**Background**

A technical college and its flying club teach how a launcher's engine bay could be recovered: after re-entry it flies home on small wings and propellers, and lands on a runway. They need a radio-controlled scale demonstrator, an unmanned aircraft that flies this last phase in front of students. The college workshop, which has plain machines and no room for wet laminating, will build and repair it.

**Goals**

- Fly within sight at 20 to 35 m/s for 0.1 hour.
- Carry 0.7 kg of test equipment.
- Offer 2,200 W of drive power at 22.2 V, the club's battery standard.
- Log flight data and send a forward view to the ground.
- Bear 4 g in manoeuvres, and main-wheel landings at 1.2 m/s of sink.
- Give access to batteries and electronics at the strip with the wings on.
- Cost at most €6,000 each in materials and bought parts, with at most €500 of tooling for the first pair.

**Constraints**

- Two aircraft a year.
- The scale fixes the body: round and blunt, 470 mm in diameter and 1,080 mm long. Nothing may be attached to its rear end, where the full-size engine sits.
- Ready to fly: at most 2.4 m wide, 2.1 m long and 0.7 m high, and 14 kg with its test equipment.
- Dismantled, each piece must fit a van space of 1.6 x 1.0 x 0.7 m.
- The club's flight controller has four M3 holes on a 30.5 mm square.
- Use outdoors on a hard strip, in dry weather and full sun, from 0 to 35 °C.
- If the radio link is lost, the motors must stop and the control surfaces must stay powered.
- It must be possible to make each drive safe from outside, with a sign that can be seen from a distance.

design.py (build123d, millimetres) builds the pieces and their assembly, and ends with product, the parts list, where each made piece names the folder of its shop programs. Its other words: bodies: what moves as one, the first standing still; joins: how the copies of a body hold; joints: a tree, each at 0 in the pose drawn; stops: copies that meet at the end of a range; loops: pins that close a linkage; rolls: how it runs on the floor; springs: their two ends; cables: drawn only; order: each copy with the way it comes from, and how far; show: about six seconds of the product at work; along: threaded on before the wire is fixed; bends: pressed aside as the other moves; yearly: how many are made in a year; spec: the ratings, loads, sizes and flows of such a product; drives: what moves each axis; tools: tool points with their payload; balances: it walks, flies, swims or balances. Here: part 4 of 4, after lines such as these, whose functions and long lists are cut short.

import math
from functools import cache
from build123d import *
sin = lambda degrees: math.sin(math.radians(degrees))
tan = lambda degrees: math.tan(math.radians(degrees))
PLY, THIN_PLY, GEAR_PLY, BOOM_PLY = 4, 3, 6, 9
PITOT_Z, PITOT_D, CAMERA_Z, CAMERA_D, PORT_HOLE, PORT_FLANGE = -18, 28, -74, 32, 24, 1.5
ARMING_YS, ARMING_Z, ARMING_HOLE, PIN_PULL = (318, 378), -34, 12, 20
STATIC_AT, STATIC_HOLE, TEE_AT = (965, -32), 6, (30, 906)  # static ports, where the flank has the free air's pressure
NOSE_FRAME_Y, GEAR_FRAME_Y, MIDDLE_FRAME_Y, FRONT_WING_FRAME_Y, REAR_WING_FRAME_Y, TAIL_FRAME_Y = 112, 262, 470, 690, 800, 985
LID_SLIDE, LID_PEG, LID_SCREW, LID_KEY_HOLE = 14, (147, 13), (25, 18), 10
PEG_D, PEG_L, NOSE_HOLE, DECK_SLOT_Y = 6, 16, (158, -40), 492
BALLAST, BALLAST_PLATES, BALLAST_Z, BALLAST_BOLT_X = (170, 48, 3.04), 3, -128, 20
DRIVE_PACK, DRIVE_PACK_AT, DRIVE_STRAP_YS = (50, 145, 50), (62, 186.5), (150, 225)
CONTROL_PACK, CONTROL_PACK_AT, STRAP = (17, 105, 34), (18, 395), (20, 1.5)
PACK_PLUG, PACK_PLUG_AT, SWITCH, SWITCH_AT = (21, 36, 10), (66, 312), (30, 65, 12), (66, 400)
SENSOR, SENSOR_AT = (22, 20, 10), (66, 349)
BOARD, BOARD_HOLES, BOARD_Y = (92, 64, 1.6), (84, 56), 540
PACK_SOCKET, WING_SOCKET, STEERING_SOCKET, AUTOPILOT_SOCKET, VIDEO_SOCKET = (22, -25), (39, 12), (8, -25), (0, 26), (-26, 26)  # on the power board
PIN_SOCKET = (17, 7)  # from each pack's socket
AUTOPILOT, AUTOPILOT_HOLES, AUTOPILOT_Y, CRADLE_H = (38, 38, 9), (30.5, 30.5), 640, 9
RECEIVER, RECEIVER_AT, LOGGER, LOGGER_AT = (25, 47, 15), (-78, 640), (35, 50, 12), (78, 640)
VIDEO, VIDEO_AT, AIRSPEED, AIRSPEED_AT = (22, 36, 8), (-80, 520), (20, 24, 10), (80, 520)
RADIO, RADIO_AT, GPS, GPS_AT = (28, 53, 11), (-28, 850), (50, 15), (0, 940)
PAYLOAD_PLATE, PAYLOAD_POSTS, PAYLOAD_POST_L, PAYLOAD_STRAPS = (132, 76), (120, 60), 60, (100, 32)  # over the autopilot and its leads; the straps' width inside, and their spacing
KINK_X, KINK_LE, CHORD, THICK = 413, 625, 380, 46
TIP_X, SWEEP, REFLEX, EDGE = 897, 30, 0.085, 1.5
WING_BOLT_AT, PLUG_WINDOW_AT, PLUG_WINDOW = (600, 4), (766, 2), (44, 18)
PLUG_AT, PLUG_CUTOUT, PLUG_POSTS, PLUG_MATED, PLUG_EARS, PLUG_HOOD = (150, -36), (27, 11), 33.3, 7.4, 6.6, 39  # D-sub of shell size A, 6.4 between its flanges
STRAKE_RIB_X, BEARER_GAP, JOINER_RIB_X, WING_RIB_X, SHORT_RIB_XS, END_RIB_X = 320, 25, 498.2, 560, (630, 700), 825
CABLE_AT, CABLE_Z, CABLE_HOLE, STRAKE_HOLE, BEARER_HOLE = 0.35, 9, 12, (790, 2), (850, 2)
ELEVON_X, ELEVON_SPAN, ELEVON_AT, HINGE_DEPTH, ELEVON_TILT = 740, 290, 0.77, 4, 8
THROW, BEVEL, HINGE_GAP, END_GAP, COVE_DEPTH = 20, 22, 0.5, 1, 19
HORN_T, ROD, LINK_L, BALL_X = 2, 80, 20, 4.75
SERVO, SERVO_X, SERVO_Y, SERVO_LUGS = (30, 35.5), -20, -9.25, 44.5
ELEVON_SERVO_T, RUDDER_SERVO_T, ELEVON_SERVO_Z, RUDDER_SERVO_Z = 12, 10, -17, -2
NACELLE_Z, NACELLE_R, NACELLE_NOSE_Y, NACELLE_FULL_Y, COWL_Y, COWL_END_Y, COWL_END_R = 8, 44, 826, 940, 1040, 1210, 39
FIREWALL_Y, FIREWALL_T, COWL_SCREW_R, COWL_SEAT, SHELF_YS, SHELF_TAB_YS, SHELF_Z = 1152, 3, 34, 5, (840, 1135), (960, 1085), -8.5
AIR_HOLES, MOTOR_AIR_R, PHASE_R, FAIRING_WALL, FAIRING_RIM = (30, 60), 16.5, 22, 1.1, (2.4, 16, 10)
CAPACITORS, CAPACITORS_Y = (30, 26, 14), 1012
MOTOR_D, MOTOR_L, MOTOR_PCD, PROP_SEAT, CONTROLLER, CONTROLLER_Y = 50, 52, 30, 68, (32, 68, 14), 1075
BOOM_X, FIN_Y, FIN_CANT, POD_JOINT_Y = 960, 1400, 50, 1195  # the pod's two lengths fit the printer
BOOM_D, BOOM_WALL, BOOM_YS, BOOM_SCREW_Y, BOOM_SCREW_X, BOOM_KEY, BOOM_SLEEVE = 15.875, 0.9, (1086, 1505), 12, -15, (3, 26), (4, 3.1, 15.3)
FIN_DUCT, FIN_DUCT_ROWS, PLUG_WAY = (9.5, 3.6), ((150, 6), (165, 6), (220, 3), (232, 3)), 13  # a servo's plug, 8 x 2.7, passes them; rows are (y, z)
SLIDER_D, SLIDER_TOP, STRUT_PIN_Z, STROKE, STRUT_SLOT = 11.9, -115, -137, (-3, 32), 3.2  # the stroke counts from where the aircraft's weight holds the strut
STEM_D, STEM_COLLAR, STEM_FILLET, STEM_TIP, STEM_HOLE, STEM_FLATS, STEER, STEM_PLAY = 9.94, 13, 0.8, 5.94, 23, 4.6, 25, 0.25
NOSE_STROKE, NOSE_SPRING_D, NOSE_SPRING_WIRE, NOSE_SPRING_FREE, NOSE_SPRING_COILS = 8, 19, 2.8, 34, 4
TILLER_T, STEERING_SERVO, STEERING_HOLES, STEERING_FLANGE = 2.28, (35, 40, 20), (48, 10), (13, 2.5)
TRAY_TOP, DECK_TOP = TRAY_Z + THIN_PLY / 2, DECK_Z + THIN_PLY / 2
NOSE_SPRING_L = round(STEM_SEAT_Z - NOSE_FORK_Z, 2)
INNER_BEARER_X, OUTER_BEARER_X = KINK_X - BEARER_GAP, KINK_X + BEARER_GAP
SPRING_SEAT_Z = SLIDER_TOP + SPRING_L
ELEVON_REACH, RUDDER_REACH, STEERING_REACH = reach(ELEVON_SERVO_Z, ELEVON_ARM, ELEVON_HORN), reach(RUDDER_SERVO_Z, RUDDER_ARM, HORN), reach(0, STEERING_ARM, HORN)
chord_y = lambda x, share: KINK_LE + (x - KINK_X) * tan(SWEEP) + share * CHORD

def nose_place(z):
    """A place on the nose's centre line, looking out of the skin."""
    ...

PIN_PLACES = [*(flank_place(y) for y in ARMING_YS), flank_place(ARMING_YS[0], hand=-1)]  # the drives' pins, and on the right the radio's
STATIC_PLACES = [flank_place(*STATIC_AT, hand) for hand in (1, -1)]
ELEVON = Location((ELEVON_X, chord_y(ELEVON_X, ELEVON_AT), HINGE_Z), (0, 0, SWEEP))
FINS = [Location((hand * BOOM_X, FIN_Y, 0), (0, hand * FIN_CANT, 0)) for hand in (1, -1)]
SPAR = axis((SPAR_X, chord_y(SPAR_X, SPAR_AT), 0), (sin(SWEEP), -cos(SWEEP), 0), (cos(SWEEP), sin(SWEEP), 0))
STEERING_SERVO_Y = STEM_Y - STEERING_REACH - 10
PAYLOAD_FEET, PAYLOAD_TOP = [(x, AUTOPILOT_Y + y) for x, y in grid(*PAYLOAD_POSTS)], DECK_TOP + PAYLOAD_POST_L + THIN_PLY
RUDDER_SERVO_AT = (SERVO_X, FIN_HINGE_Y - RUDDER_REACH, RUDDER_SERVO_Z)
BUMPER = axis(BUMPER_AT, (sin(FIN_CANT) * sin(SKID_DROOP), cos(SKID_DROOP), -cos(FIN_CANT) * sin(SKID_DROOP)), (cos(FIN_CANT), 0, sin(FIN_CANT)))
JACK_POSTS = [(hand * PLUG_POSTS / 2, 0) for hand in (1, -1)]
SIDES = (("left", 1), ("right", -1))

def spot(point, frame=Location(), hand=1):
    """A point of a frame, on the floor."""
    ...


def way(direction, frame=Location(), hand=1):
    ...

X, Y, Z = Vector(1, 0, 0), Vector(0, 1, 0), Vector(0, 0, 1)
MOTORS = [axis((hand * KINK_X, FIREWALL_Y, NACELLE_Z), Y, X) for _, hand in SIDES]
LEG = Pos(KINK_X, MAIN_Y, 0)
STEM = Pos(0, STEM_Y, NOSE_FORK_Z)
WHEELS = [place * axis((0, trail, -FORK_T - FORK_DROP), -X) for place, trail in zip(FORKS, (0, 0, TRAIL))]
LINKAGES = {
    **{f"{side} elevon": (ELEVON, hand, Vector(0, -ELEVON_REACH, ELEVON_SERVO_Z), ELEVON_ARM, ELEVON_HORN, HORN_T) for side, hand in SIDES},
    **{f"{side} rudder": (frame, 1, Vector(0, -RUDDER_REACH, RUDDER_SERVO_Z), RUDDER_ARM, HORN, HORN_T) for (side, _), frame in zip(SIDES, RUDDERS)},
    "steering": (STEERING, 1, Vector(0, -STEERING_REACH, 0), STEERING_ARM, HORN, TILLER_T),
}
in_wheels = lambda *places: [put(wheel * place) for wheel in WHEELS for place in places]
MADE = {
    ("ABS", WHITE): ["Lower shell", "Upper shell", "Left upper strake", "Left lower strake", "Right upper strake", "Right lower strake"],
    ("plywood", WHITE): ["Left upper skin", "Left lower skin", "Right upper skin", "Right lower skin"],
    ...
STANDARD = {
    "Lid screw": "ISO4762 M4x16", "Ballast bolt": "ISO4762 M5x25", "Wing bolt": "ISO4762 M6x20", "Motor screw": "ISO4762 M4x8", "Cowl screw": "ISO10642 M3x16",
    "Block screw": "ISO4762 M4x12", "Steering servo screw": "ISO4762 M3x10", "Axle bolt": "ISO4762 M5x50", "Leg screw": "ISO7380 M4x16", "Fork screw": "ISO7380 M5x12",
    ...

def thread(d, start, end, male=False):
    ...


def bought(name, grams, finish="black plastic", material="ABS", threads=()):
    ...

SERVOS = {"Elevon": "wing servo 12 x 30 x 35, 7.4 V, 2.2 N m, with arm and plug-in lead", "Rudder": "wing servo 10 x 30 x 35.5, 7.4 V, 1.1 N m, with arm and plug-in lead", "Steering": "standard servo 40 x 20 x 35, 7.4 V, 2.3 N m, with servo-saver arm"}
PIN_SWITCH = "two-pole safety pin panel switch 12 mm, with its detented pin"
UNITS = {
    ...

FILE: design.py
    "Power sensor": bought("battery sensor 22.2 V 100 A for current, cell voltages and thermistor, 5 V 0.1 W, with data bus", 12, "#707478 plastic"),
    **{f"{kind} servo": bought(name, grams) for (kind, name), grams in zip(SERVOS.items(), (33, 23, 60))},
    **{f"{kind} servo arm": bought(name, grams, "aluminium", "aluminium") for (kind, name), grams in zip(SERVOS.items(), (3.5, 3, 5))},
    "Ball stud": bought("ball link M3 with M2 ball stud", 0.6, "brass", "steel", [thread(2, (0, 0, 0), (0, 0, -4.6), True)]),
    "Ball link": bought("ball link M3 with M2 ball stud", 0.5, "black plastic", "PA6", [thread(3, (LINK_L, 0, 0), (LINK_L - 10, 0, 0))]),
    "Fixed leaf": bought("flat nylon hinge 19 x 35 x 1", 0.6, "white plastic", "PA6"), "Moving leaf": bought("flat nylon hinge 19 x 35 x 1", 0.4, "white plastic", "PA6"),
    "Tyre": bought("foam-filled rubber tyre 100 x 28", 52, "black rubber", "rubber"), "Washer M5": bought("large washer ISO 7093 M5, 15 x 5.3 x 1.2", 1.5, "zinc steel", "steel"),
    "Drive pack": bought("lithium-polymer battery pack 6S 22.2 V 5 Ah 30 C, with balance and protection lead and thermistor", 760, "#27408b plastic"),
    "Control pack": bought("lithium-polymer battery pack 2S 7.4 V 2.6 Ah, with protection board and thermistor", 115, "#27408b plastic"),
    "Long strap": bought("hook-and-loop strap 20 x 300", 4.5, "black fabric", "fabric"), "Short strap": bought("hook-and-loop strap 20 x 200", 3, "black fabric", "fabric"),
    "Payload strap": bought("hook-and-loop strap 20 x 400", 6, "black fabric", "fabric"),
    "Payload post": bought(f"hexagon spacer M3 x {PAYLOAD_POST_L}, tapped at both ends", 3.5, "aluminium", "aluminium",
                           [thread(3, (0, 0, 0), (0, 0, 8)), thread(3, (0, 0, PAYLOAD_POST_L), (0, 0, PAYLOAD_POST_L - 8))]),
    "Pack plug": bought("XT90 connector pair 90 A", 15, "#e8c020 plastic", "PA6"),
    "Safety switch": bought("solid-state safety power switch 22.2 V 80 A, with 70 A fuse", 36),
    "Pin switch": bought(PIN_SWITCH, 5), "Safety pin": bought(PIN_SWITCH, 2),
    "Lanyard": bought("wire lanyard loop 1.2 x 72", 1, "steel", "stainless steel"), "Eyelet": bought("brass eyelet 4 x 8", 0.2, "brass", "brass"),
    "Root socket": bought("D-sub 7W2 socket connector, 2 x 70 A high-conductivity contacts and 5 x 7.5 A, with M3 jack posts", 14, "zinc steel", "steel",
                          [row for at in JACK_POSTS for row in (thread(3, (*at, -8), (*at, 0), True), thread(3, (*at, PLUG_MATED), (*at, PLUG_MATED - 5)))]),
    "Root plug": bought("D-sub 7W2 plug connector, 2 x 70 A high-conductivity contacts and 5 x 7.5 A, in a plastic hood with cable clamp", 20),
    "Jackscrew": bought("knurled M3 thumb jackscrew for D-sub hoods", 2.5, "zinc steel", "steel", [thread(3, (0, 0, -PLUG_EARS - 4), (0, 0, -PLUG_EARS + 1), True)]),
    "Autopilot": bought("flight controller with inertial unit, 5 V 1.5 W, 30.5 mm pattern", 18), "Logger": bought("100 Hz data logger with memory card, 5 V 0.5 W", 20, "#707478 plastic"),
    "Receiver": bought("2.4 GHz dual radio receiver, 5 V 0.4 W", 18), "Telemetry radio": bought("900 MHz telemetry radio, 5 V 1 W", 28, "#707478 plastic"),
    "Video transmitter": bought("5.8 GHz video transmitter, 7.4 V 2 W, with 5 V camera output", 14, "#a02020 plastic"), "Satellite receiver": bought("satellite receiver with compass, 5 V 0.3 W", 32),
    "Airspeed sensor": bought("differential airspeed pressure sensor, 5 V 0.02 W", 5, "#707478 plastic"), "Camera": bought("board camera 19 x 19 with M12 lens, 5 V 0.6 W", 9),
}
pieces = {name: {"folder": name.lower().replace(" ", "_"), "material": material, "finish": finish} for (material, finish), names in MADE.items() for name in names}
pieces |= {name: {"bought": size} for name, size in STANDARD.items()} | UNITS

# The screws of motors, legs, forks, nose block and tiller, those under the payload's posts and the nuts of the ball studs and jack posts are set with medium thread locker, which is not listed as a join
bodies, joins, joints, loops, drives, stops, springs, bends = {"airframe": []}, [], [], [], [], [], [], []


def of(name, k, count=1):
    """The copies of a piece that belong to side, wheel or linkage number k, counted from 0."""
    return [f"{name}-{k * count + n + 1}" for n in range(count)]


def one(name, k=0):
    return f"{name}-{k + 1}"


def join(how, first, *others):
    joins.extend([first, other, how] for other in others)


def step(copies, direction=None, travel=40, frame=Location(), hand=1, **more):
    """A step of the order: the copies come from a direction of the frame."""
    copies = [copies] if isinstance(copies, str) else copies
    return {"put": copies, **({"from": way(direction, frame, hand), "travel": travel} if direction else {}), **more}


def group(name, steps, *coming, **more):
    """What is built aside, and the step that brings it in."""
    return [{"group": name, "steps": steps}, step(f"@{name}", *coming, **more)]


def hinge(name, on, moves, at, along, limits=None):
    joints.append({"name": name, "type": "hinge", "on": on, "moves": moves, "at": at, "axis": along, **({"range": limits} if limits else {})})


def linkage(k, surface, peak, seconds, throw, lift=None):
    """Servo, pushrod and surface number k, which may also lift along its axis; gives the steps that fit the rod."""
    name, (frame, hand, servo, arm, horn, _) = list(LINKAGES.items())[k]
    kind, along = name.split()[-1].capitalize(), way(X * hand, frame, hand)
    case, output = one(f"{kind} servo", k % 2), one(f"{kind} servo arm", k % 2)
    pushrod, (studs, nuts, eyes, jam_nuts) = one("Pushrod", k), (of(part, k, 2) for part in ("Ball stud", "Stud nut", "Ball link", "Jam nut"))
    swing = round(math.degrees(math.asin(horn * sin(throw) / arm)))
    bodies.update({f"{name} arm": [output, studs[0], nuts[0]], f"{name} rod": [pushrod, *eyes, *jam_nuts], name: [*surface, studs[1], nuts[1]]})
    hinge(f"{name} servo", "airframe", f"{name} arm", spot(servo, frame, hand), along, [-swing, swing])
    tip, eye, pivot = (spot(point, frame, hand) for point in (servo - Z * arm + X * BALL_X, X * BALL_X - Z * horn, (0, 0, 0)))
    if lift:
        joints.append({"name": f"{name} rod", "type": "ball", "on": f"{name} arm", "moves": f"{name} rod", "at": tip, "axis": along})
        joints.append({"name": name, "type": "turn-slide", "on": "airframe", "moves": name, "at": pivot, "axis": way(Z), "range": {"slide": lift, "turn": [-throw, throw]}})
    else:
        hinge(f"{name} rod", f"{name} arm", f"{name} rod", tip, along)  # this and the loop are ball links that work in one plane
        hinge(name, "airframe", name, pivot, along, [-throw, throw])
    loops.append({"between": [f"{name} rod", name], "at": eye, "axis": along, **({"type": "ball"} if lift else {})})
    drives.append({"joint": f"{name} servo", "by": [case, output], "rated": round(peak / 3, 2), "peak": peak, "speed": round(60 / seconds), "brake": False})
    run = Z * (arm - horn) - servo
    ends = [step(end, run.normalized() * sign, 14, frame, hand) for n, sign in enumerate((-1, 1)) for end in (jam_nuts[n], [eyes[n], studs[n]])]
    return [*group(f"{name} pushrod", [step(pushrod), *ends], X, 6, frame, hand), step(nuts, -X, 4.5, frame, hand)]


def wheel(k, name, carrier, leg, fork_copy):
    """Wheel number k with its fork; gives the copies that don't turn with it, and the steps."""
    inner, outer, spacers = of("Bearing inner", k, 2), of("Bearing outer", k, 2), [one("Axle spacer", k), one("Axle cone", k)]
    hub, tyre, bolt, locknut, frame = one("Wheel hub", k), one("Tyre", k), one("Axle bolt", k), one("Locknut M5", k), WHEELS[k]
    bodies[name] = [hub, tyre, *outer]
    hinge(name, carrier, name, spot((0, 0, 0), frame), [1, 0, 0])
    join("press", hub, *outer)
    join("press", hub, tyre)  # stretched on between the hub's rims
    join("glue", hub, tyre)  # cyanoacrylate along both rims holds it at speed
    built = [step(hub), step([inner[0], outer[0]], -Z, 12, frame), step(spacers[0], Z, 30, frame), step([inner[1], outer[1]], Z, 12, frame),
             step(tyre, Z, 30, frame), step(bolt, Z, 60, frame), step(spacers[1], -Z, 30, frame)]
    steps = [step(fork_copy, -Z, 10), step(one("Washer M5", k), -Z, 10), step(one("Fork screw", k), -Z, 20), *group(name, built, Z, 50, frame), step(locknut, -Z, 15, frame)]
    return [leg, fork_copy, one("Washer M5", k), one("Fork screw", k), bolt, locknut, *inner, *spacers], steps


def hinges(k, frame, hand, hosts, surfaces, tilt=0):
    """The four hinges of surface number k: their moving leaves, and the steps that glue them into it."""
    fixed, moving = of("Fixed leaf", k, 4), of("Moving leaf", k, 4)
    for n in range(4):
        join("glue", fixed[n], hosts[n // 2])
        join("glue", moving[n], surfaces[n // 2])
    return moving, [step([a, b], -Y, 22, frame * Rot(-tilt, 0, 0), hand) for a, b in zip(fixed, moving)]


def wing(k):
    """The steps that build wing number k, with its drive, leg and fin."""
    side, hand = SIDES[k]
    own, handed = lambda name: one(name, k), lambda name: f"{side.capitalize()} {name}-1"
    go = lambda copies, direction, travel=40, frame=Location(): step(copies, direction, travel, frame, hand)
    skins, covers, fairings = ([handed(f"{half} {name}") for half in ("upper", "lower")] for name in ("skin", "strake", "fairing"))
    spar, caps, boxing, boom, bearers = own("Spar web"), of("Spar cap", k, 2), of("Spar plate", k, 2), own("Tail boom"), of("Boom bearer", k, 2)
    panel = [own("Outer bearer"), own("Joiner rib"), own("Wing rib"), *of("Short rib", k, 2), own("End rib"), own("Tip rib")]
    strake, closing, plates = [own("Inner bearer"), own("Strake rib"), own("Root rib")], of("Closing rib", k, 2), of("Gear plate", k, 2)
    join("glue", spar, *panel, *caps, own("Servo bearer"))
    for skin, cover, fairing, cap, plate in zip(skins, covers, fairings, caps, boxing):
        join("glue", skin, *panel, *closing, cap, own("Cove"), handed("leading edge"))
        join("glue", cover, *strake, panel[0], own("Strake tube"), own("Kink gusset"))
        join("glue", fairing, skin, cover, own("Nacelle former"))
        join("glue", plate, spar, *panel[:2], own("Wing sleeve"))
    join("glue", *skins)  # along the trailing edge
    join("glue", *covers)
    join("glue", handed("leading edge"), *panel, handed("pod nose"))  # thickened epoxy, which fills the wedges beside the square-cut tongues
    join("glue", own("Kink gusset"), panel[0])
    join("glue", own("Strake tube"), *strake[:2])
    join("glue", own("Wing sleeve"), *strake, *panel[:2])
    join("glue", own("Joiner rib"), own("Sleeve cap"))
    join("glue", own("Incidence pin"), *strake[1:])
    join("glue", own("Root rib"), own("Wing nut"))
    for bearer_copy in (strake[0], panel[0]):
        join("glue", bearer_copy, *plates, own("Controller shelf"), own("Nacelle former"), own("Firewall"))
    join("glue", plates[0], own("Nut plate"))
    join("glue", own("Firewall"), *of("Cowl nut", k, 4))
    join("glue", own("Controller shelf"), own("Speed controller"), own("Capacitor pack"))  # by foam tape, which peels off
    join("glue", own("Cove"), *closing, own("Servo bearer"))
    for bearer_copy in bearers:
        join("glue", bearer_copy, *panel[-2:], boom)
    join("glue", own("Tip rib"), handed("pod nose"), handed("pod tail"))
    join("glue", handed("pod tail"), handed("pod nose"), boom, own("Boom key"))
    join("glue", boom, own("Boom key"), own("Boom sleeve"), own("Rudder connector"))
    motor = [step(own("Firewall")), go(of("Cowl nut", k, 4), -Y, 10), go([own("Motor stator"), own("Motor bell")], Y, 10), go(of("Motor screw", k, 4), -Y, 15)]
    fitted_boom = [step(boom), step(own("Rudder connector"), Y, 20), step([own("Boom key"), own("Boom sleeve")], X, 30, FINS[k])]
    steps = [step(spar), go(panel, Z, 50), go(boxing[0], Z), go(boxing[1], -Z), go(caps[0], Z), go(caps[1], -Z), go(bearers, X, 100, SPAR), go([plates[0], own("Controller shelf")], -X, 10),
             go(own("Nut plate"), Z), go(plates[1], -X, 10), go(strake[0], -X, 10), go(own("Capacitor pack"), Z), go(own("Nacelle former"), Y, 125),
             *group(f"{side} motor", motor, Y, 10, hand=hand), go(own("Wing sleeve"), -X, 130), go(own("Sleeve cap"), X, 10), go(strake[1], -X, 90), go(strake[2], -X, 10),
             go(own("Incidence pin"), -X, 100), go(own("Wing nut"), X, 15), go(own("Kink gusset"), -X, 10), go([own("Strake tube"), handed("leading edge")], -Y, 25),
             go(own("Servo bearer"), Y, 10, ELEVON), go(own("Cove"), Y, 25, ELEVON),
             go(closing, Y, 25, ELEVON), go(covers[1], -Z, 50), go(skins[1], -Z, 50), go(covers[0], Z, 60), go(skins[0], Z, 60), go(fairings[0], Z, 50), go(fairings[1], -Z, 50),
             *group(f"{side} boom", fitted_boom, Y, 115), go(handed("pod nose"), -Y, 175), go(handed("pod tail"), Y, 325)]

    # Elevon
    leaves, hinged = hinges(k, ELEVON, hand, [own("Cove")] * 2, [own("Elevon")] * 2, ELEVON_TILT)
    join("glue", own("Elevon"), own("Elevon horn"))
    steps += group(f"{side} elevon", [step(own("Elevon")), go(own("Elevon horn"), -Z, 15, ELEVON), *hinged], Y, 100, ELEVON * Rot(-ELEVON_TILT, 0, 0), hand)
    steps += [go([own("Elevon servo"), own("Elevon servo arm")], -Z, 25), go(own("Elevon servo cover"), -Z, 15), go(of("Elevon servo screw", k, 2), -Z, 20)]
    steps += linkage(k, [own("Elevon"), own("Elevon horn"), *leaves], 2.2, 0.10, THROW)

    # Fin and rudder
    frame, halves, blades, rods = FINS[k], [own("Plain fin half"), own("Servo fin half")], of("Rudder half", k, 2), of("Fin rod", k, 2)
    leaves, hinged = hinges(k + 2, frame, 1, halves, blades)
    join("glue", halves[0], halves[1], *rods)
    join("glue", halves[1], *rods)
    join("glue", own("Rudder horn"), *blades, own("Rudder pin"))
    join("glue", handed("bumper"), halves[k], own("Skid"))
    rudder = [step(own("Rudder horn")), step(own("Rudder pin"), X, 45, frame), step(blades[0], X, 45, frame), step(blades[1], -X, 45, frame), *hinged]
    fin_steps = [step(halves[0]), step(rods, -X, 85, frame), step(halves[1], -X, 85, frame), *group(f"{side} rudder", rudder, Y, 25, frame),
                 step([own("Rudder servo"), own("Rudder servo arm")], -Z, 25, frame), step(own("Rudder servo cover"), -Z, 15, frame), step(of("Rudder servo screw", k, 2), -Z, 20, frame),
                 *linkage(k + 2, [*blades, own("Rudder horn"), own("Rudder pin"), *leaves], 1.1, 0.11, THROW), go(handed("bumper"), X, 15, FINS[0]), go(own("Skid"), Z, 40, FINS[0] * BUMPER)]
    steps += [*group(f"{side} fin", fin_steps, Y, 115), step(own("Fin screw"), -X, 45, frame)]

    # Drive; the propeller goes on last of all
    bodies[f"{side} propeller"] = [own("Motor bell"), handed("propeller"), own("Washer M8"), own("Propeller nut")]
    hinge(f"{side} propeller", "airframe", f"{side} propeller", spot((0, 0, MOTOR_L / 2), MOTORS[k]), way(Y * hand))
    drives.append({"joint": f"{side} propeller", "by": [own("Motor stator"), own("Motor bell")], "rated": 1.1, "peak": 1.4, "speed": 7500 * 6, "brake": False})
    steps += [go(own("Speed controller"), Z), go(own("Cowl"), Y, 220), go(of("Cowl screw", k, 4), Y, 75)]

    # Main leg
    strut = f"{side} strut"
    carried, wheel_steps = wheel(k, f"{side} wheel", strut, own("Slider"), own("Main fork"))
    bodies[strut] = [*carried, own("Stop pin"), own("Bump stop")]
    joints.insert(0, {"name": strut, "type": "slide", "on": "airframe", "moves": strut, "at": spot((0, 0, STRUT_PIN_Z), LEG, hand), "axis": way(Z), "range": list(STROKE), "lifted": True})
    stops.extend({"joint": strut, "at": at, "between": [own("Stop pin"), own("Strut tube")]} for at in STROKE)
    bends.append([own("Bump stop"), own("Strut collar")])
    springs.append({"copy": own("Strut spring"), "from": [strut, spot((0, 0, SLIDER_TOP), LEG, hand)], "to": ["airframe", spot((0, 0, SPRING_SEAT_Z), LEG, hand)]})
    join("press", own("Strut tube"), own("Leg socket"), own("Strut collar"))
    join("press", own("Leg socket"), own("Key pin"))
    join("press", own("Slider"), own("Stop pin"), own("Bump stop"))
    collar = [step(own("Strut collar")), step(own("Wiper"), Z, 15)]
    leg = [step(own("Leg socket")), step(own("Key pin"), -X, 10), go(own("Strut tube"), -Z, 30), *group(f"{side} collar", collar, -Z, 15), go(own("Strut spring"), -Z, 160), go(own("Slider"), -Z, 60),
           go(own("Stop pin"), X, 20), go(own("Bump stop"), -Z, 30)]
    return steps + [*group(f"{side} leg", leg, -Z, 45), go(of("Leg screw", k, 4), -Z, 20), *wheel_steps]


FRAMES = [f"{name} frame-1" for name in ("Nose", "Gear", "Middle", "Front wing", "Rear wing", "Tail")]
ARCHES, BODY_RIBS, LOWER_SILLS, UPPER_SILLS = ["Front arch-1", "Middle arch-1", "Rear arch-1"], of("Body rib", 0, 2), ["Sill-1", "Sill-3"], ["Sill-2", "Sill-4"]
DECK_UNITS, REAR_UNITS = ["Receiver-1", "Logger-1", "Video transmitter-1", "Airspeed sensor-1"], ["Telemetry radio-1", "Satellite receiver-1", "Hose tee-1"]
TRAY_UNITS, KEELS = of("Pack plug", 0, 2) + of("Power sensor", 0, 2) + of("Safety switch", 0, 2), of("Keel", 0, 2)
join("glue", "Lower shell-1", *FRAMES, *BODY_RIBS, *LOWER_SILLS, "Pitot port-1", "Camera port-1", *of("Pin switch", 0, 3), *of("Static port", 0, 2))
join("glue", "Upper shell-1", *ARCHES, *UPPER_SILLS)
join("glue", "Rear arch-1", *of("Washer M4", 0, 2), *of("Screw guide", 0, 2))
join("glue", "Battery tray-1", *FRAMES[:3], *of("Steering servo nut", 0, 4))
join("glue", "Deck-1", *FRAMES[2:4], "Avionics cradle-1")
join("glue", "Rear deck-1", *FRAMES[4:])
for floor, units in (("Battery tray-1", TRAY_UNITS), ("Deck-1", DECK_UNITS), ("Rear deck-1", REAR_UNITS)):
    join("glue", floor, *units)  # by self-adhesive hook-and-loop pads, so that each unit lifts off
join("glue", "Gear frame-1", *LOWER_SILLS)
join("glue", "Front arch-1", *of("Peg", 0, 2))
join("glue", "Tail frame-1", *of("Lid nut", 0, 2))
join("glue", "Camera port-1", "Camera window-1", "Camera-1")  # with silicone, from which the camera twists free
join("press", "Nose block-1", *of("Stem bush", 0, 2), "Steering stop-1")
for k, (name, place) in enumerate(zip(("right drive's pin", "left drive's pin", "radio's pin"), PIN_PLACES)):
    bodies[name] = [one("Safety pin", k), *(one(part, k) for part in ("Lanyard", "Eyelet", "Streamer") if "drive" in name)]
    joints.append({"name": name, "type": "slide", "on": "airframe", "moves": name, "at": spot((0, 0, 0), place), "axis": way(Z, place), "range": [0, PIN_PULL], "loose": True})
for k in range(len(SIDES)):
    join("glue", BODY_RIBS[k], *FRAMES[2:5], "Body sleeve-1")
    join("glue", KEELS[k], *FRAMES[1:3], "Battery tray-1")
    join("linked", one("Lanyard", k), one("Safety pin", k), one("Eyelet", k), one("Streamer", k))
    join("crimp", one("Eyelet", k), one("Streamer", k))
    join("tie", one("Drive pack", k), *of("Long strap", k, 2))
    join("tie", one("Control pack", k), one("Short strap", k))
join("tie", "Battery tray-1", *of("Long strap", 0, 4), *of("Short strap", 0, 2))
join("tie", "Payload plate-1", *of("Payload strap", 0, 2))

# The steering's peak is its servo's; the saver in the arm gives way at 1 N m and spares the stem's flats
nose_carried, nose_wheel_steps = wheel(2, "nose wheel", "steering", "Stem-1", "Nose fork-1")

steering_rod = linkage(4, [*nose_carried, "Tiller-1", "Washer M3-1", "Tiller screw-1"], 2.3, 0.10, STEER, [-STEM_PLAY, NOSE_STROKE])
stops += [{"joint": "steering.slide", "at": -STEM_PLAY, "between": ["Tiller-1", "Stem bush-1"]}, {"joint": "steering.slide", "at": NOSE_STROKE, "between": ["Stem-1", "Stem bush-2"]}]
springs.append({"copy": "Nose spring-1", "from": ["steering", spot((0, 0, 0), STEM)], "to": ["airframe", spot((0, 0, NOSE_SPRING_L), STEM)]})
skeleton = [
    step("Gear frame-1"),
    *group("nose block", [step("Nose block-1"), step("Stem bush-1", Z, 15), step("Stem bush-2", -Z, 15), step("Steering stop-1", Z, 15)], -Y, 10),
    step([f"Washer M4-{n}" for n in range(3, 7)], Y, 10), step(of("Block screw", 0, 4), Y, 20), step(KEELS, Y, 10), step("Tiller-1", Z, 15), step("Battery tray-1", Z, 200),
    step(of("Steering servo nut", 0, 4), -Z, 10), step(["Steering servo-1", "Steering servo arm-1"], Z, 25), step(of("Steering servo screw", 0, 4), Z, 35), *steering_rod,
    step(FRAMES[0], -Y, 10), *(step(plate, -Y, 10) for plate in of("Ballast plate", 0, BALLAST_PLATES)), step(["Washer M5-4", "Washer M5-5"], Y, 10), step(of("Ballast bolt", 0, 2), Y, 30),
    step(["Locknut M5-4", "Locknut M5-5"], -Y, 15), step(FRAMES[2], Y, 10), step("Deck-1", Y, 10),
    step(of("Payload post", 0, 4), Z, 10), step([f"Washer M3-{n}" for n in range(2, 6)], -Z, 10), step(of("Payload screw", 0, 4), -Z, 15), step(FRAMES[3], Y, 10),
    step(BODY_RIBS[0], X, 10), step(FRAMES[4], -X, 6), step(BODY_RIBS[1], -X, 10), step("Rear deck-1", Y, 10), step(FRAMES[5], Y, 10), step(of("Lid nut", 0, 2), -Y, 10),
    step("Body sleeve-1", X, 490), step(of("Root socket", 0, 2), Y, 12), step(of("Jack post nut", 0, 4), -Y, 10),
]
rear_arch = [step(ARCHES[2]), step(of("Washer M4", 0, 2), Y, 10), step(of("Lid screw", 0, 2), Y, 20), step(of("Screw guide", 0, 2), Y, 10)]
lid = [step("Upper shell-1"), *group("rear arch", rear_arch, path=[way(-Y * 6), way(-Z * 140)]), step(ARCHES[:2], -Z, 240), step(UPPER_SILLS, -Z, 10), step(of("Peg", 0, 2), -Y, 15)]
order = [
    step("Lower shell-1"), step("Pitot port-1", Z, 25, nose_place(PITOT_Z)), step("Camera port-1", Z, 20, nose_place(CAMERA_Z)), step("Camera window-1", Z, 10, nose_place(CAMERA_Z)),
    step("Camera-1", -Z, 15, nose_place(CAMERA_Z)), *group("skeleton", skeleton, Z, 260), step(LOWER_SILLS, Z, 10),
    *(step([one("Pin switch", k), one("Safety pin", k)], Z, 25, place) for k, place in enumerate(PIN_PLACES)), *(step(one("Static port", k), Z, 15, place) for k, place in enumerate(STATIC_PLACES)),
    step("Stem-1", -Z, 75), step("Washer M3-1", Z, 30), step("Tiller screw-1", Z, 30), step("Nose spring-1", -Z, 45), *nose_wheel_steps, step("Joiner-1", X, 750),
    *(s for k, (side, hand) in enumerate(SIDES) for s in (*group(f"{side} wing", wing(k), X, 280, hand=hand), step(one("Washer M6", k), -X, 10, hand=hand), step(one("Wing bolt", k), -X, 25, hand=hand))),
    *(s for k, (side, _) in enumerate(SIDES) for s in group(f"{side} plug", [step(one("Root plug", k)), step(of("Jackscrew", k, 2), Y, 50)], path=[way(Y * 44), way(Z * 80)])),
    step(["Avionics cradle-1", *TRAY_UNITS, *DECK_UNITS, *REAR_UNITS], Z, 220), step(["Power board-1", "Autopilot-1"], Z, 100), step(of("Board screw", 0, 8), Z, 100),
    step("Payload plate-1", Z, 100), step([f"Washer M3-{n}" for n in range(6, 10)], Z, 30), step(of("Payload screw", 1, 4), Z, 30),
    step(of("Streamer", 0, 2), X, 30), step(of("Eyelet", 0, 2), -Y, 5), step(of("Lanyard", 0, 2), in_place="threaded"),
    step(of("Drive pack", 0, 2) + of("Control pack", 0, 2), Z, 220), step(of("Long strap", 0, 4) + of("Short strap", 0, 2) + of("Payload strap", 0, 2), in_place="tied"),
    *group("lid", lid, path=[way(Y * LID_SLIDE), way(Z * 120)]),
    step(["Left propeller-1", "Right propeller-1"], Y, 35), step(of("Washer M8", 0, 2), Y, 20), step(of("Propeller nut", 0, 2), Y, 20),
]


# ---------------------------------------------------------------- Wiring


def cable(d, colour, *corners):
    """A cable along its corners, each of them rounded to more than three diameters."""
    points = [Vector(corner) for corner in corners]
    runs = [(b - a).normalized() for a, b in zip(points, points[1:])]
    path = [(points[0], runs[0])]
    for point, before, after in zip(points[1:], runs, runs[1:]):
        back = 3.2 * d * tan(before.get_angle(after) / 2)
        path += [(point - before * back, before), (point + after * back, after)]
    return {"d": d, "finish": f"{colour} rubber", "through": [["airframe", list(at), list(run)] for at, run in [*path, (points[-1], runs[-1])]]}


def bundle(d, core, colours, *corners):
    """Cores that run together in a bundle of diameter d."""
    path = cable(d, "", *corners)["through"]
    beside = lambda at, run, k: Vector(at) + Vector(run).cross(Vector(1, -3, 2)).normalized().rotate(Axis((0, 0, 0), run), 360 * k / len(colours)) * (d - core) / 2
    return [{"d": core, "finish": f"{colour} rubber", "through": [[body, list(beside(at, run, k)), run] for body, at, run in path]} for k, colour in enumerate(colours)]


def lead(*corners):
    """Minus, plus and signal."""
    return bundle(LEAD_D, CORE_D, ("brown", "red", "orange"), *corners)


def twin(d, *corners):
    """Minus and plus."""
    return bundle(d, d / 2, ("black", "red"), *corners)


def route(*points, frame=Location(), hand=1):
    return [spot(point, frame, hand) for point in points]


def hoop(start, end, height):
    """From the top of one unit over to the top of another."""
    return route(start, (*start[:2], height), (*end[:2], height), end)


def socket(at, hand=1):
    return hand * at[0], BOARD_Y + at[1], BOARD_TOP


def top_of(size, at, x=0, y=0, floor=DECK_TOP):
    return at[0] + x, at[1] + y, floor + size[-1]


BOARD_TOP, PILOT_TOP, HOSE_Z = DECK_TOP + CRADLE_H + BOARD[2], DECK_TOP + CRADLE_H + AUTOPILOT[2], DECK_TOP + 4
POWER_D, LOOM_D, LEAD_D, CORE_D, THIN_D, HOSE_D = 4.2, 3.6, 2.8, 1.3, 2, 6
SOCKET_BACK, HOOD_BACK = FRONT_WING_FRAME_Y + PLY / 2 - 9, FRONT_WING_FRAME_Y + PLY / 2 + PLUG_MATED + PLUG_HOOD
pilot = lambda x, y: (x, AUTOPILOT_Y + y, PILOT_TOP)


def side_cables(k):
    """The drive's and the servos' cables of side number k."""
    hand = SIDES[k][1]
    run = lambda *points, frame=Location(): route(*points, frame=frame, hand=hand)
    (plug_x, plug_z), (window_y, window_z), slot_y, low = PLUG_AT, PLUG_WINDOW_AT, BEARER_HOLE[0], TRAY_TOP + PACK_PLUG[2] / 2
    ends = lambda size, at: (at[1] - size[1] / 2, at[1] + size[1] / 2)
    pack, plug, sensor, switch = ends(DRIVE_PACK, DRIVE_PACK_AT), ends(PACK_PLUG, PACK_PLUG_AT), ends(SENSOR, SENSOR_AT), ends(SWITCH, SWITCH_AT)
    capacitors, controller = ends(CAPACITORS, (0, CAPACITORS_Y)), ends(CONTROLLER, (0, CONTROLLER_Y))
    pigtail = lambda y: [(plug_x - y, HOOD_BACK, plug_z), (plug_x - y, window_y + y, plug_z), (205, window_y + y, window_z), (275, window_y + y, window_z)]
    into_wing = lambda y, aside, z: [*pigtail(y), (STRAKE_RIB_X, STRAKE_HOLE[0] + y, z), (370 - aside / 2, slot_y + aside, z)]
    out = []
    for colour, s in (("red", -1), ("black", 1)):
        x, in_nacelle = PACK_PLUG_AT[0] - 5 * s, KINK_X - 6 * s
        out += [cable(POWER_D, colour, *run((x, pack[1], low + 8), (x, pack[1] + 8, low + 8), (x, plug[0] - 8, low), (x, plug[0], low))),
                cable(POWER_D, colour, *run((x, plug[1], low), (x, sensor[0], low))),
                cable(POWER_D, colour, *run((x, sensor[1], low), (x, switch[0], low))),
                cable(POWER_D, colour, *run((x, switch[1], low), (x, switch[1] + 10, low), (x + 10, 485, -120), (plug_x - 7 * s, 650, plug_z), (plug_x - 7 * s, SOCKET_BACK, plug_z))),
                cable(POWER_D, colour, *run(*into_wing(9 * s, 5 * s, -1.5), (in_nacelle, slot_y + 5 * s, -1.5), (in_nacelle, capacitors[0], -1.5))),
                cable(POWER_D, colour, *run((in_nacelle, capacitors[1], -1.5), (in_nacelle, controller[0], -1.5)))]
    for n, colour in enumerate(("red", "yellow", "black"), -1):
        x, high = KINK_X + POWER_D * n, NACELLE_Z + PHASE_R
        out.append(cable(POWER_D, colour, *run((x, controller[1], 2), (x, controller[1] + 7, 2), (x, FIREWALL_Y - 9, high), (x, FIREWALL_Y, high))))
    on_line = lambda x, z: (x, chord_y(x, CABLE_AT), CABLE_Z + z)
    outboard = lambda y, z: [*into_wing(y, y, 5.5), (OUTER_BEARER_X + 8, slot_y + y, 5.5), on_line(JOINER_RIB_X - 16, z)]
    beside = SERVO_Y - ELEVON_REACH - 9
    wing_socket, pin_socket = socket(WING_SOCKET), socket((hand * PACK_SOCKET[0] + PIN_SOCKET[0], PACK_SOCKET[1] + PIN_SOCKET[1]))
    boom_end, in_boom, sensor_x = BOOM_YS[1] - FIN_Y, 4.5, SENSOR_AT[0] - SENSOR[0] / 2
    slack = (0, boom_end + 18, 0), (72, boom_end + 18, 0), (72, boom_end + 38, 0), (0, boom_end + 38, FIN_DUCT_ROWS[0][1])  # lets the fin come off the boom before it is unplugged
    return out + [
        *twin(LOOM_D, *run((CONTROL_PACK_AT[0], ends(CONTROL_PACK, CONTROL_PACK_AT)[1], -132), (PACK_SOCKET[0], DECK_SLOT_Y, -132), (PACK_SOCKET[0], DECK_SLOT_Y, -4),
                                    (*socket(PACK_SOCKET)[:2], -4), socket(PACK_SOCKET))),
        cable(LOOM_D, "grey", *run(wing_socket, (*wing_socket[:2], -2), (plug_x, 610, -14), (plug_x, 660, plug_z), (plug_x, SOCKET_BACK, plug_z))),
        cable(THIN_D, "grey", *run(*into_wing(3.2, 3.2, 5.5), (KINK_X, slot_y + 3.2, 5.5), (KINK_X, 920, 10), (KINK_X, capacitors[1], 10), (KINK_X, controller[0], 3))),
        *lead(*run(*outboard(-3.2, -1.5), on_line(SHORT_RIB_XS[1] + 14, -1.5)), *run((-55, beside, ELEVON_SERVO_Z), (SERVO_X - SERVO[0] / 2, beside, ELEVON_SERVO_Z), frame=ELEVON)),
        *lead(*run(*outboard(0, 1.5), on_line(END_RIB_X + 14, 1.5), on_line(TIP_X + 14, -3)),
              *route((0, BOOM_YS[0] - FIN_Y - 16, in_boom), (0, boom_end - 35, in_boom), (0, boom_end - 12, 0), frame=FINS[k])),
        *lead(*route((0, boom_end + 8, 0), *slack, *((0, y, z) for y, z in FIN_DUCT_ROWS[1:-1]), (SERVO_X + SERVO[0] / 2 + 0.5, RUDDER_SERVO_AT[1] - 10, RUDDER_SERVO_Z), frame=FINS[k])),
        cable(LOOM_D, "white", *run((sensor_x - 10, pack[1], -125), (sensor_x - 10, 290, -125), (sensor_x + 4, SENSOR_AT[1] - 4, -130), top_of(SENSOR, (sensor_x + 4, SENSOR_AT[1] - 4), floor=TRAY_TOP))),
        cable(THIN_D, "black", *run((sensor_x, SENSOR_AT[1], low), (42, SENSOR_AT[1], low), (42, 440, -132), (44, DECK_SLOT_Y, -110), (44, DECK_SLOT_Y, 6), (*pilot(8, -14)[:2], 6), pilot(8, -14))),
        *twin(THIN_D, *route((0, 0, -18), (0, 0, -32 - 4 * k), frame=PIN_PLACES[2]),
              *route((pin_socket[0], 440, -100), (pin_socket[0], DECK_SLOT_Y + 4, -100), (pin_socket[0], DECK_SLOT_Y + 4, -14), (*pin_socket[:2], -14), pin_socket)),
        cable(HOSE_D, "white", *route((0, 0, -12), (0, 0, -35), frame=STATIC_PLACES[k]), *route((hand * 75, TEE_AT[1], HOSE_Z), (TEE_AT[0] + hand * 12, TEE_AT[1], HOSE_Z))),
        *twin(THIN_D, *route((0, 0, -18), (0, 0, -32), frame=PIN_PLACES[1 - k]),
              *route((130, ARMING_YS[1 - k], -120), (hand * SWITCH_AT[0], switch[0] + 10 - 45 * k, -120), (hand * SWITCH_AT[0], switch[0] + 10, -128), top_of(SWITCH, (hand * SWITCH_AT[0], switch[0] + 10), floor=TRAY_TOP))),
    ]


def from_nose(z, back, unit, at, hand):
    """From a port in the nose, through the nose frame and along the wall, to a unit on the deck."""
    wall = route((NOSE_HOLE[0], NOSE_FRAME_Y - 22, NOSE_HOLE[1]), (NOSE_HOLE[0], NOSE_FRAME_Y + 15, NOSE_HOLE[1]), (185, GEAR_FRAME_Y, -16), (185, 420, -16), hand=hand)
    return [*route((0, 0, -back), (0, 0, -back - 25), frame=nose_place(z)), *wall, *route((at[0], at[1], -8), top_of(unit, at))]


# Rails
#   Drive, left and right: 22.2 V, 52 A at take-off and 20 A in cruise, each from its own 6S pack: pack plug, power sensor, safety switch with 70 A fuse, the root connector's power contacts,
#     capacitor pack, 80 A speed controller (4 mm2 silicone wire).
#   Servo: 7.4 V, 4 A and 12 A at stall, from two 2S packs through the power board's 15 A fuses and switched ideal diodes; then a 5 A fuse for each wing and for the steering (0.34 mm2 cores),
#     and 1 A for the video transmitter, which gives the camera 5 V.
#   Logic: 5 V, 0.8 A, through a 2 A time-lag fuse, a diode and a hold-up capacitor from the board's converter, which works down to 4.5 V; through the autopilot to receiver, logger, telemetry radio,
#     satellite receiver, airspeed sensor and power sensors.
# Drivers and inputs
#   Each motor: its speed controller, by three phase leads of 4 mm2; the controller's command comes from the autopilot by way of the board, the wing loom and the root connector.
#   Each drive pack: its power sensor takes the current, the balance lead and the thermistor, and reports them to the autopilot, which warns the pilot and throttles both motors alike.
#   Elevon and rudder servos: their own drivers and position sensors, on three-core leads from the root connector; the rudder's runs through the boom to the connector in its end.
#   Steering servo: a three-core lead from the board. Airspeed sensor: a hose from the pitot port and one from the two static ports. Camera: a three-core lead to the video transmitter.
#   Stop: a safety pin in its panel switch holds that side's safety switch open, which cuts the drive; on loss of link the autopilot stops both motors.
#   On and off: the pin in the right flank holds both ideal diodes shut; with the pin out, or a broken lead, the servo and logic rails are on.
# The grey and thin black cables are sheathed looms of three to ten cores; the plugs on board, servos and controllers and the sleeves where leads pass plates are left out
cables = [
    *side_cables(0), *side_cables(1),
    *lead(*route(socket(STEERING_SOCKET), (*socket(STEERING_SOCKET)[:2], -8), (0, DECK_SLOT_Y, -8), (0, DECK_SLOT_Y, -110), (0, 300, -110), (0, 200, -142), (0, STEERING_SERVO_Y + STEERING_SERVO[1] / 2, -142))),
    cable(LOOM_D, "grey", *hoop(socket(AUTOPILOT_SOCKET), pilot(0, -12), -4)),
    *twin(LEAD_D, *hoop(socket(VIDEO_SOCKET), top_of(VIDEO, VIDEO_AT, 0, 12), -16)),
    cable(THIN_D, "black", *hoop(pilot(-14, 0), top_of(RECEIVER, RECEIVER_AT, 0, -10), -16)),
    cable(THIN_D, "black", *hoop(pilot(14, 4), top_of(LOGGER, LOGGER_AT), -16)),
    cable(THIN_D, "black", *hoop(pilot(14, -4), top_of(AIRSPEED, AIRSPEED_AT, 0, 8), -16)),
    cable(THIN_D, "black", *hoop(pilot(-5, 14), top_of(RADIO, RADIO_AT, 0, -15), -16)),
    cable(THIN_D, "black", *hoop(pilot(5, 14), top_of(GPS, GPS_AT, 0, -12), -16)),
    *lead(*from_nose(CAMERA_Z, 28, VIDEO, VIDEO_AT, -1)),
    cable(HOSE_D, "white", *from_nose(PITOT_Z, 18, AIRSPEED, AIRSPEED_AT, 1)),
    cable(HOSE_D, "white", *route((TEE_AT[0], TEE_AT[1] - 12, HOSE_Z), (TEE_AT[0], 870, HOSE_Z), (50, 830, -22), (50, 600, -22), (AIRSPEED_AT[0], 565, HOSE_Z), (AIRSPEED_AT[0], AIRSPEED_AT[1] + AIRSPEED[1] / 2, HOSE_Z))),
]

both = lambda kind, left, right: {f"left {kind}": left, f"right {kind}": right}
running = lambda turns, rolled: {**both("propeller", 360 * turns, 360 * turns), "roll": rolled}
product = {
    "name": "2bis scale demonstrator unmanned aircraft",
    "yearly": 2,
    "pieces": pieces,
    "bodies": bodies,
    "joins": joins,
    "joints": joints,
    "loops": loops,
    "stops": stops,
    "springs": springs,
    "bends": bends,
    "drives": drives,
    "cables": cables,
    "order": order,
    "balances": True,
    "rolls": {"along": [0, -1, 0], "wheels": [["left wheel", "Tyre-1"], ["right wheel", "Tyre-2"], ["nose wheel", "Tyre-3"]]},
    "tools": [{"on": "Payload plate-1", "at": spot((0, AUTOPILOT_Y, PAYLOAD_TOP)), "payload_kg": 0.7}],
    "show": [
        {"move": {"radio's pin": PIN_PULL, **both("drive's pin", PIN_PULL, PIN_PULL)}, "seconds": 0.5},
        {"move": {**both("elevon servo", 33, -33), **both("rudder servo", 33, -33), "steering servo": 30}, "seconds": 0.8},
        {"move": {**both("elevon servo", -33, 33), **both("rudder servo", -33, 33), "steering servo": -30}, "seconds": 1},
        {"move": {**both("elevon servo", 0, 0), **both("rudder servo", 0, 0), "steering servo": 0, **running(2, 0)}, "seconds": 1},
        {"move": running(7, 400), "seconds": 1.6, "steady": True},
        {"move": {**both("elevon servo", 30, 30), **both("rudder servo", 30, 30), **running(14, 1100)}, "seconds": 1.6, "steady": True},
    ],
    "spec": {"size": [2150, 1850, 600], "grams": 10000, "volts": 22.2, "watts": 2200, "run_hours": 0.1},
}
